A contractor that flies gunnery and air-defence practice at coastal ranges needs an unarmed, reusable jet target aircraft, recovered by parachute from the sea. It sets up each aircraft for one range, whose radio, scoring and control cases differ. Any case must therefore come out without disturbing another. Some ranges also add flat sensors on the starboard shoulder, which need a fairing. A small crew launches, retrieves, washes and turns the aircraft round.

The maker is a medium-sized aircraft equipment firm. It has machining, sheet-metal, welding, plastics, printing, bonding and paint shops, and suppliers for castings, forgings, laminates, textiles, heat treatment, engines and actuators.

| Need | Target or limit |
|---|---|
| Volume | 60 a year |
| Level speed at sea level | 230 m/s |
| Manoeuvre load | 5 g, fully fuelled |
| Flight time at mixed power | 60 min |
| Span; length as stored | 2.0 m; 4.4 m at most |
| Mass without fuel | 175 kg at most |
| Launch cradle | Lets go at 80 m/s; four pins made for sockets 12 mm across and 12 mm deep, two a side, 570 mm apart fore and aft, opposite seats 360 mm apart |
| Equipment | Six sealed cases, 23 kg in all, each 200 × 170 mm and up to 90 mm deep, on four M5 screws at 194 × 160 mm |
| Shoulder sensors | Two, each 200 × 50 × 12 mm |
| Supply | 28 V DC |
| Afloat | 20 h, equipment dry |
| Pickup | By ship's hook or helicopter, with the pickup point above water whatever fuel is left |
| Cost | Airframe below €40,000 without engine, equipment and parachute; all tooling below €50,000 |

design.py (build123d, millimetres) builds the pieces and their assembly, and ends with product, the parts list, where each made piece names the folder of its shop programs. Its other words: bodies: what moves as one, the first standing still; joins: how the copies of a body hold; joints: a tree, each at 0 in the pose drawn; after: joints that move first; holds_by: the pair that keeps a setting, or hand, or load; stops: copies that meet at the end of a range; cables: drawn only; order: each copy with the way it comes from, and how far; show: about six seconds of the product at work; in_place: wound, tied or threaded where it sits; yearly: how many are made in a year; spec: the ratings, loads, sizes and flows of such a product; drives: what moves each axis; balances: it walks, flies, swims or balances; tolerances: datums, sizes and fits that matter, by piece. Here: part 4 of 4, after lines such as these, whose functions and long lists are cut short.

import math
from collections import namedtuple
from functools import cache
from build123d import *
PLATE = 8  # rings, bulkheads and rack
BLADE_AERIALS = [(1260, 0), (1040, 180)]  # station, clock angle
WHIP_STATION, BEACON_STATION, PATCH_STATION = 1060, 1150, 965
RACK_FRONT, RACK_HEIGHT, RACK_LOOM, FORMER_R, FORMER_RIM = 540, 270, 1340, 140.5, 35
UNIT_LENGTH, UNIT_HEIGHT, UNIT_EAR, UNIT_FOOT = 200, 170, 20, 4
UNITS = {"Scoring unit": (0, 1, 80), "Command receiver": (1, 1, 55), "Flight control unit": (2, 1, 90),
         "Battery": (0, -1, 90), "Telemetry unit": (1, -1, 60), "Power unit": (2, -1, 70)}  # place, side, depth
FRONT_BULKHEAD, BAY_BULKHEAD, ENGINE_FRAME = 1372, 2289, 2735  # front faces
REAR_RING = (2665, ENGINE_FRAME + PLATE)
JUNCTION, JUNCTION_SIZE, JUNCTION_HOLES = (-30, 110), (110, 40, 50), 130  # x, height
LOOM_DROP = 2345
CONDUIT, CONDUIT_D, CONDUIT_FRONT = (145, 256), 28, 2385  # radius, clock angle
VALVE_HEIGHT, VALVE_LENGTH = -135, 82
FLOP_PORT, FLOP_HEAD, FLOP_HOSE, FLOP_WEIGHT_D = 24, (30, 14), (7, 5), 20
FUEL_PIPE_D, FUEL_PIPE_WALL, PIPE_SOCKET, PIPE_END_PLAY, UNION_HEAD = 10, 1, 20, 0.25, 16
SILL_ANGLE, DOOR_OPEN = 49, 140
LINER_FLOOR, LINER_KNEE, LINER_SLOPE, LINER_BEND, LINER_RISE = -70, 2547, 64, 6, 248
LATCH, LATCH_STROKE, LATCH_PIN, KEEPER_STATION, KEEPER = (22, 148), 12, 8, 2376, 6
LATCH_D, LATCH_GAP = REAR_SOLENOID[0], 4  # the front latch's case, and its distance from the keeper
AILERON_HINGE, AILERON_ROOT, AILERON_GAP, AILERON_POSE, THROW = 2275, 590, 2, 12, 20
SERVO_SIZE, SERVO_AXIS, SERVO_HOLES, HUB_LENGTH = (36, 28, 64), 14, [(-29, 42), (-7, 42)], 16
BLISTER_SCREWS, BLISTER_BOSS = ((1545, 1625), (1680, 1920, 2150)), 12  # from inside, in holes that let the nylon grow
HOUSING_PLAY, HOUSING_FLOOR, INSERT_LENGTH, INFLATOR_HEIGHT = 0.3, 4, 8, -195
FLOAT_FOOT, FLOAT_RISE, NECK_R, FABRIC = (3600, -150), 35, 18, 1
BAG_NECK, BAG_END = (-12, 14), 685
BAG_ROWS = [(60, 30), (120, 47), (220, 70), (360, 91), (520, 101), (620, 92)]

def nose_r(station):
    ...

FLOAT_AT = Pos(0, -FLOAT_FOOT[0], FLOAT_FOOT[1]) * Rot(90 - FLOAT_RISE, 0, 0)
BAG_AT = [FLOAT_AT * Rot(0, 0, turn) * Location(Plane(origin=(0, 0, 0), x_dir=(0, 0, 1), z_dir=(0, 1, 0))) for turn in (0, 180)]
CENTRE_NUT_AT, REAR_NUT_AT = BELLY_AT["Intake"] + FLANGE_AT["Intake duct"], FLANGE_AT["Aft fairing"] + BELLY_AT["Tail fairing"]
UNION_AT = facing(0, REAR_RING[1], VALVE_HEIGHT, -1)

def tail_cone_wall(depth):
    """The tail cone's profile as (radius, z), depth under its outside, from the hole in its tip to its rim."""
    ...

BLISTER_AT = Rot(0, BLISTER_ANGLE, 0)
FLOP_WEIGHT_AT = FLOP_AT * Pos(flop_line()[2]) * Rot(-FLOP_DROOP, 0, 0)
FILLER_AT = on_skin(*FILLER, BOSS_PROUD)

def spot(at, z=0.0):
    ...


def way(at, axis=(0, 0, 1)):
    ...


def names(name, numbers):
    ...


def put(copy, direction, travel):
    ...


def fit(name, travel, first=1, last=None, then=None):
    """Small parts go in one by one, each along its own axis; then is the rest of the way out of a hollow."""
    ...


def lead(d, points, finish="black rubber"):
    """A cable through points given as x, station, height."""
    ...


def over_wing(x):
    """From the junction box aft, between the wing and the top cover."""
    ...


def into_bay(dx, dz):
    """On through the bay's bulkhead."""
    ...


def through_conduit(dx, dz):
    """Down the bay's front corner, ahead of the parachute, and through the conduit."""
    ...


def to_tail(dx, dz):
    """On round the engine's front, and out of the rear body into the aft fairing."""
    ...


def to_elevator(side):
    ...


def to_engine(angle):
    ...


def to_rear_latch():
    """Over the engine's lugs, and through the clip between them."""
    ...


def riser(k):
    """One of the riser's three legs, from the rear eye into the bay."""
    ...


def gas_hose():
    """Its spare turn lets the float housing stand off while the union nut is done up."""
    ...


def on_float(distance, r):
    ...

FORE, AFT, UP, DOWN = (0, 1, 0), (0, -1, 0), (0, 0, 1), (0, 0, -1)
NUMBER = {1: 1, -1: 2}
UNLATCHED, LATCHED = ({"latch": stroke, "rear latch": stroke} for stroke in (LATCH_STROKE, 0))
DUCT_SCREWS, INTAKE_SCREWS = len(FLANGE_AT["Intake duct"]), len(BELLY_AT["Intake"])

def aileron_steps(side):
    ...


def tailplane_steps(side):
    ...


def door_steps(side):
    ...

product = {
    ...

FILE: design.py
    # One rail, 28 V DC, 40 A: the engine's generator feeds it through the engine loom, and the battery backs it once the engine stops.
    # The power unit fuses each branch. The flight control unit commands them; all pass the nose seal in the main loom and part at the junction box:
    # four servos with their potentiometers (1.5 A, 4 A peak each), two door latches on one reversing output (0.7 A, 1.4 A peak each), fuel valve (0.5 A), float inflator (1 A), engine loom (30 A).
    # The stop channel in the power unit has its own battery: on command or on loss of the link it shuts the fuel valve, frees the doors, and blows the float.
    "cables": [
        *(lead(d, [(x, front + run, -UNIT_HEIGHT / 2 - drop) for run, drop in ((0, 0), (40, 32), (50, 32), (342, 32), (352, 32), (392, 0))])
          for d, x, front in ((8, -40, 740), (6, 70, 724))),  # beneath the middle cases, so that these come out alone
        lead(6, [(-35, 1036, 0), (-35, 1106, 0)]), lead(6, [(35, 1020, 0), (35, 1090, 0)]),
        lead(8, [(40, 1290, 0), (38, 1312, 0), (8, RACK_LOOM, 0), (-8, RACK_LOOM, 0), (-34, 1322, 0), (-38, 1306, 0)]),
        lead(12, [(JUNCTION[0], 1250, 85), (JUNCTION[0], 1300, JUNCTION[1] - 2), (JUNCTION[0], 1335, JUNCTION[1]), (JUNCTION[0], FRONT_BULKHEAD - 14, JUNCTION[1])]),
        *(lead(3, [(0, station, way_up * (nose_r(station) - 14)), (0.4 * x, station, way_up * 146), (x, (station + end) / 2, way_up * 122), (x, end, way_up * UNIT_HEIGHT / 2)])
          for station, way_up, x, end in ((BLADE_AERIALS[0][0], 1, -52, 1020), (BLADE_AERIALS[1][0], -1, 40, 960), (WHIP_STATION, 1, 40, 960), (BEACON_STATION, 1, -36, 960), (PATCH_STATION, 1, 66, 1150))),
        lead(5, [*over_wing(-44), (-44, AILERON_HINGE - 34, 126), (-44, AILERON_HINGE - SERVO_SIZE[1] / 2, 124)]),
        lead(5, [*over_wing(44), (44, AILERON_HINGE - 34, 126), (44, AILERON_HINGE - SERVO_SIZE[1] / 2, 124)]),
        lead(4, [*into_bay(5, 7.5), (-58, 2335, 138), (-20, 2346, 144), (LATCH[0] - LATCH_D / 2, 2346, LATCH[1])]),
        lead(4, [*into_bay(7.5, -7), *through_conduit(-5.5, 3), *to_rear_latch()]),
        lead(4, [*into_bay(9, -2), (-50, LOOM_DROP - 8, 80), (0, LOOM_DROP, LINER_FLOOR + 20), (0, LOOM_DROP, LINER_FLOOR + 5), (0, LOOM_DROP, VALVE_HEIGHT + 19)]),
        lead(8, [*into_bay(-4, 6.5), *through_conduit(1.5, 4.5), to_engine(CONDUIT[1])]),
        lead(5, to_elevator(1)), lead(5, to_elevator(-1)),
        lead(4, [*to_tail(0, -5), (-38, 3330, INFLATOR_HEIGHT), (-17, 3400, INFLATOR_HEIGHT)]),
        lead(8, [*((0, REAR_RING[1] + UNION_HEAD + run, VALVE_HEIGHT) for run in (0, 0.5)), to_engine(180)], "blue rubber"),  # fuel hose, FKM
        lead(6, gas_hose()),
        *(lead(10, riser(k), "black fabric") for k in (-1, 0, 1)),
        lead(6, [on_float(0, NECK_R + 4), *(on_float(distance, r + 3.5) for distance, r in BAG_ROWS), on_float(BAG_END - 2, (tail_cone_wall(0)[-1] @ 1).X + 3)], "black fabric"),  # the tail cone's lanyard
    ],
    "order": [
        {"put": ["Centre skin-1"]}, put("Tank deck-1", FORE, 960), *(put(f"Tank baffle-{k}", AFT, 1000) for k in (1, 2, 3)),
        put(["Check valve seat-1", "Check valve flapper-1"], AFT, 520), *fit("Check valve rivet", 520), put("Collector roof-1", AFT, 520),
        put("Bay bulkhead-1", AFT, 420), put("Tank closing plate-1", UP, 130), put("Front ring-1", FORE, 70),
        put("Front bulkhead-1", FORE, 40), put("Bay arch-1", AFT, 410), put("Bay liner-1", AFT, 410), put("Rear ring-1", AFT, 30),
        put("Engine frame-1", AFT, 20), put("Loom conduit-1", AFT, 370), put("Latch guide-1", AFT, 70),
        put(["Wing saddle-1", "Wing saddle-2"], UP, 130), *fit("Launcher socket", 25), *fit("Tank boss", 25),
        put("Equipment rack-1", FORE, 30), put("Rack former-1", FORE, 20), *fit("Rivet nut", 20, 1, len(CENTRE_NUT_AT)),
        *fit("Loom grommet", 110, 1, 1, (0, 0, 120)), {"put": ["Tail grommet-5"], "path": [[0, 0, 15], [0, -80, 0], [0, 0, 260]]}, *fit("Loom grommet", 15, 2, 2, (0, 100, 0)),
        {"put": ["Tail grommet-1"], "path": [[0, 15, 0], [60, 0, 0], [0, -60, 0], [0, 0, 240]]}, *fit("Tail grommet", 15, 2, 2),
        put("Filler plug-1", way(FILLER_AT), 20), put("Tank vent-1", UP, 100),
        {"put": ["Flop tube fitting-1", "Flop tube hose-1", "Flop tube weight-1"], "path": [[0, -PLATE, 0], [0, -48, 30], [0, -130, 0], [0, 0, -110]]},
        {"put": ["Fuel valve-1"], "path": [[0, -130, 0], [0, 0, -80]]}, put("Fuel pipe-1", AFT, 380), put("Fuel union-1", AFT, 30),
        *(put(f"{name}-1", (side, 0, 0), 30) for name, (place, side, _) in UNITS.items() if not place),
        *({"put": [f"{name}-1"], "path": [[side * 15, 0, 0], [0, 15 * place, 0], [side * 100, 0, 0]]} for name, (place, side, _) in UNITS.items() if place), {"put": ["Junction box-1"], "path": [[0, -100, 0], [0, 0, 100]]},
        {"put": ["Latch solenoid-1", "Latch plunger-1"], "path": [[0, -90, 0], [0, 0, 60]]},
        {"put": ["Latch bush-1"], "path": [[0, 12, 0], [0, 0, -LATCH[1]], [0, -100, 0]]}, put(["Rear latch solenoid-1", "Rear latch plunger-1"], AFT, 90), put("Lead clip-1", AFT, 20), *fit("Clip screw", 15),
        *fit("Unit screw", 15, 1, 24), *fit("Unit screw", 100, 25, 28, (0, 0, 120)),
        {"group": "wing", "steps": [{"put": ["Lower wing shell-1"]}, put("Upper wing shell-1", UP, 30), *fit("Wing dowel", 45), *fit("Rod bush", 15), *aileron_steps(1), *aileron_steps(-1)]},
        put("@wing", UP, 120),
        *({"put": [f"Aileron servo-{k}", f"Aileron servo hub-{k}"], "path": [[-side * HUB_LENGTH, 0, 0], [0, 0, 100]]} for side, k in NUMBER.items()),
        *fit("Servo screw", 40, 1, 4), *fit("Aileron pin", 22, 2, 2, (0, 0, 80)), *fit("Aileron pin", 22, 4, 4, (0, 0, 80)),
        put("Lifting beam-1", UP, 70), *fit("Wing washer", 60), *fit("Wing bolt", 110), *fit("Beam bolt", 110), *fit("Lifting eye", 30),
        {"group": "fairing nose", "steps": [{"put": ["Shoulder fairing nose-1"]}, *fit("Fairing insert", 30, 1, len(BLISTER_SCREWS[0]))]},
        {"group": "fairing", "steps": [{"put": ["Shoulder fairing-1"]}, *fit("Fairing insert", 30, len(BLISTER_SCREWS[0]) + 1)]},
        {"group": "cover", "steps": [{"put": ["Top cover-1"]}, put("@fairing nose", way(BLISTER_AT), 30), put("@fairing", way(BLISTER_AT), 30), *fit("Fairing screw", 90)]},
        put("@cover", UP, 130), *fit("Cover screw", 15),
        *door_steps(1), *door_steps(-1),
        put(["Engine-1", "Engine shaft-1"], AFT, 40), *fit("Engine bolt", 25), put("Tailpipe-1", AFT, 30), *fit("Tailpipe screw", 10), put("Heat shield-1", AFT, 420),
        {"group": "rear", "steps": [{"put": ["Rear body-1"]}, put("Tail bulkhead-1", DOWN, 60), *fit("Tail grommet", 15, 3, 3), *fit("Tail grommet", 15, 4, 4, (0, 0, -130)),
                                     *fit("Rivet nut", 20, len(CENTRE_NUT_AT) + 1), put("Fin-1", UP, 30), *fit("Fin screw", 260),
                                     {"group": "yoke", "steps": [{"put": ["Tailplane yoke-1"]}, *(put(copy, AFT, 20) for copy in names("Yoke dowel", (1, 2))), *fit("Tail grommet", 15, 6)]},
                                     {"put": ["@yoke"], "path": [[0, PLATE, 0], [0, 0, -140]]}, *fit("Yoke screw", 40, then=(0, 0, -130))]},
        put("@rear", AFT, 940), *fit("Rear body screw", 15), {"put": ["Float inflator-1"], "path": [[0, 15, 0], [0, 0, -80]]},
        *(put([f"Elevator servo-{k}", f"Elevator servo hub-{k}"], AFT, 30) for k in (1, 2)), *fit("Servo screw", 40, 5, 8),
        {"put": ["Tail fairing-1"], "path": [[0, 0, -2], [0, -55, 0], [0, 0, -260]]}, *fit("Belly screw", 60, INTAKE_SCREWS + 1), *tailplane_steps(1), *tailplane_steps(-1),
        put("Aft fairing-1", DOWN, 260), *fit("Flange screw", 15, DUCT_SCREWS + 1),
        {"group": "duct", "steps": [{"put": ["Intake duct-1"]}, put("Duct wall-1", UP, 140)]}, put("@duct", DOWN, 260), *fit("Flange screw", 15, 1, DUCT_SCREWS),
        put("Intake-1", DOWN, 260), *fit("Belly screw", 60, 1, INTAKE_SCREWS),
        {"group": "float", "steps": [{"put": ["Float housing-1"]}, *fit("Housing insert", 15), *fit("Lug insert", 15), put("Gas hose fitting-1", FORE, 40),
                                     {"group": "bag", "steps": [{"put": ["Float bag-1"]}, put("Float bag-2", way(BAG_AT[1]), 20), put("Tail cone-1", way(FLOAT_AT), 80)]},
                                     put("@bag", way(FLOAT_AT), 140), *fit("Cone shear screw", 15)]},
        put("@float", AFT, 120), *fit("Housing screw", 15),
        {"group": "nose", "steps": [{"put": ["Nose shell-1"]}, *fit("Blade aerial", 20), *(put(f"{kind} aerial-1", UP, 20) for kind in ("Whip", "Beacon", "Patch")),
                                    *fit("Aerial nut", 20), put("Nose cone-1", FORE, 30)]},
        put("Nose O-ring-1", FORE, 800), put("@nose", FORE, 920), *fit("Nose screw", 15), {"put": ["Joint sealing tape-1"], "in_place": "wound"},
        put("Parachute pack-1", UP, 260), put(["Pickup terminal-1", "Pickup ferrule-1", "Pickup loop-1"], UP, 40),
    ],
    "show": [
        {"move": {**UNLATCHED, "port door": DOOR_OPEN}, "seconds": 0.8},
        {"move": {"starboard door": DOOR_OPEN}, "seconds": 0.7},
        {"move": {**LATCHED, "engine shaft": 720}, "seconds": 0.6},
        {"move": {"starboard aileron": AILERON_POSE + THROW, "port aileron": -AILERON_POSE - THROW, "engine shaft": 2160}, "seconds": 0.7},
        {"move": {"starboard aileron": AILERON_POSE, "port aileron": -AILERON_POSE, "starboard elevator": -THROW, "port elevator": -THROW, "engine shaft": 3600}, "seconds": 0.7},
        {"move": {"starboard elevator": THROW, "port elevator": THROW, "engine shaft": 5040}, "seconds": 0.7},
        {"move": {"starboard elevator": 0, "port elevator": 0, "starboard aileron": 0, "port aileron": 0, **UNLATCHED}, "seconds": 0.6},
        {"move": {"starboard door": 0}, "seconds": 0.6},
        {"move": {"port door": 0, **LATCHED}, "seconds": 0.7},
    ],
    "tolerances": {"together": [["Upper wing shell", "Lower wing shell"], ["Tailplane yoke", "Tail bulkhead"]]},
    "spec": {"grams": 158200, "size": [1760, None, None], "volts": 28,
             "flows": [{"of": "fuel", "bar": 0.2, "in": spot(FLOP_WEIGHT_AT, 2 - FLOP_WEIGHT_D / 2), "out": spot(UNION_AT, UNION_HEAD - 2), "bore": FLOP_HOSE[1]}]},
}
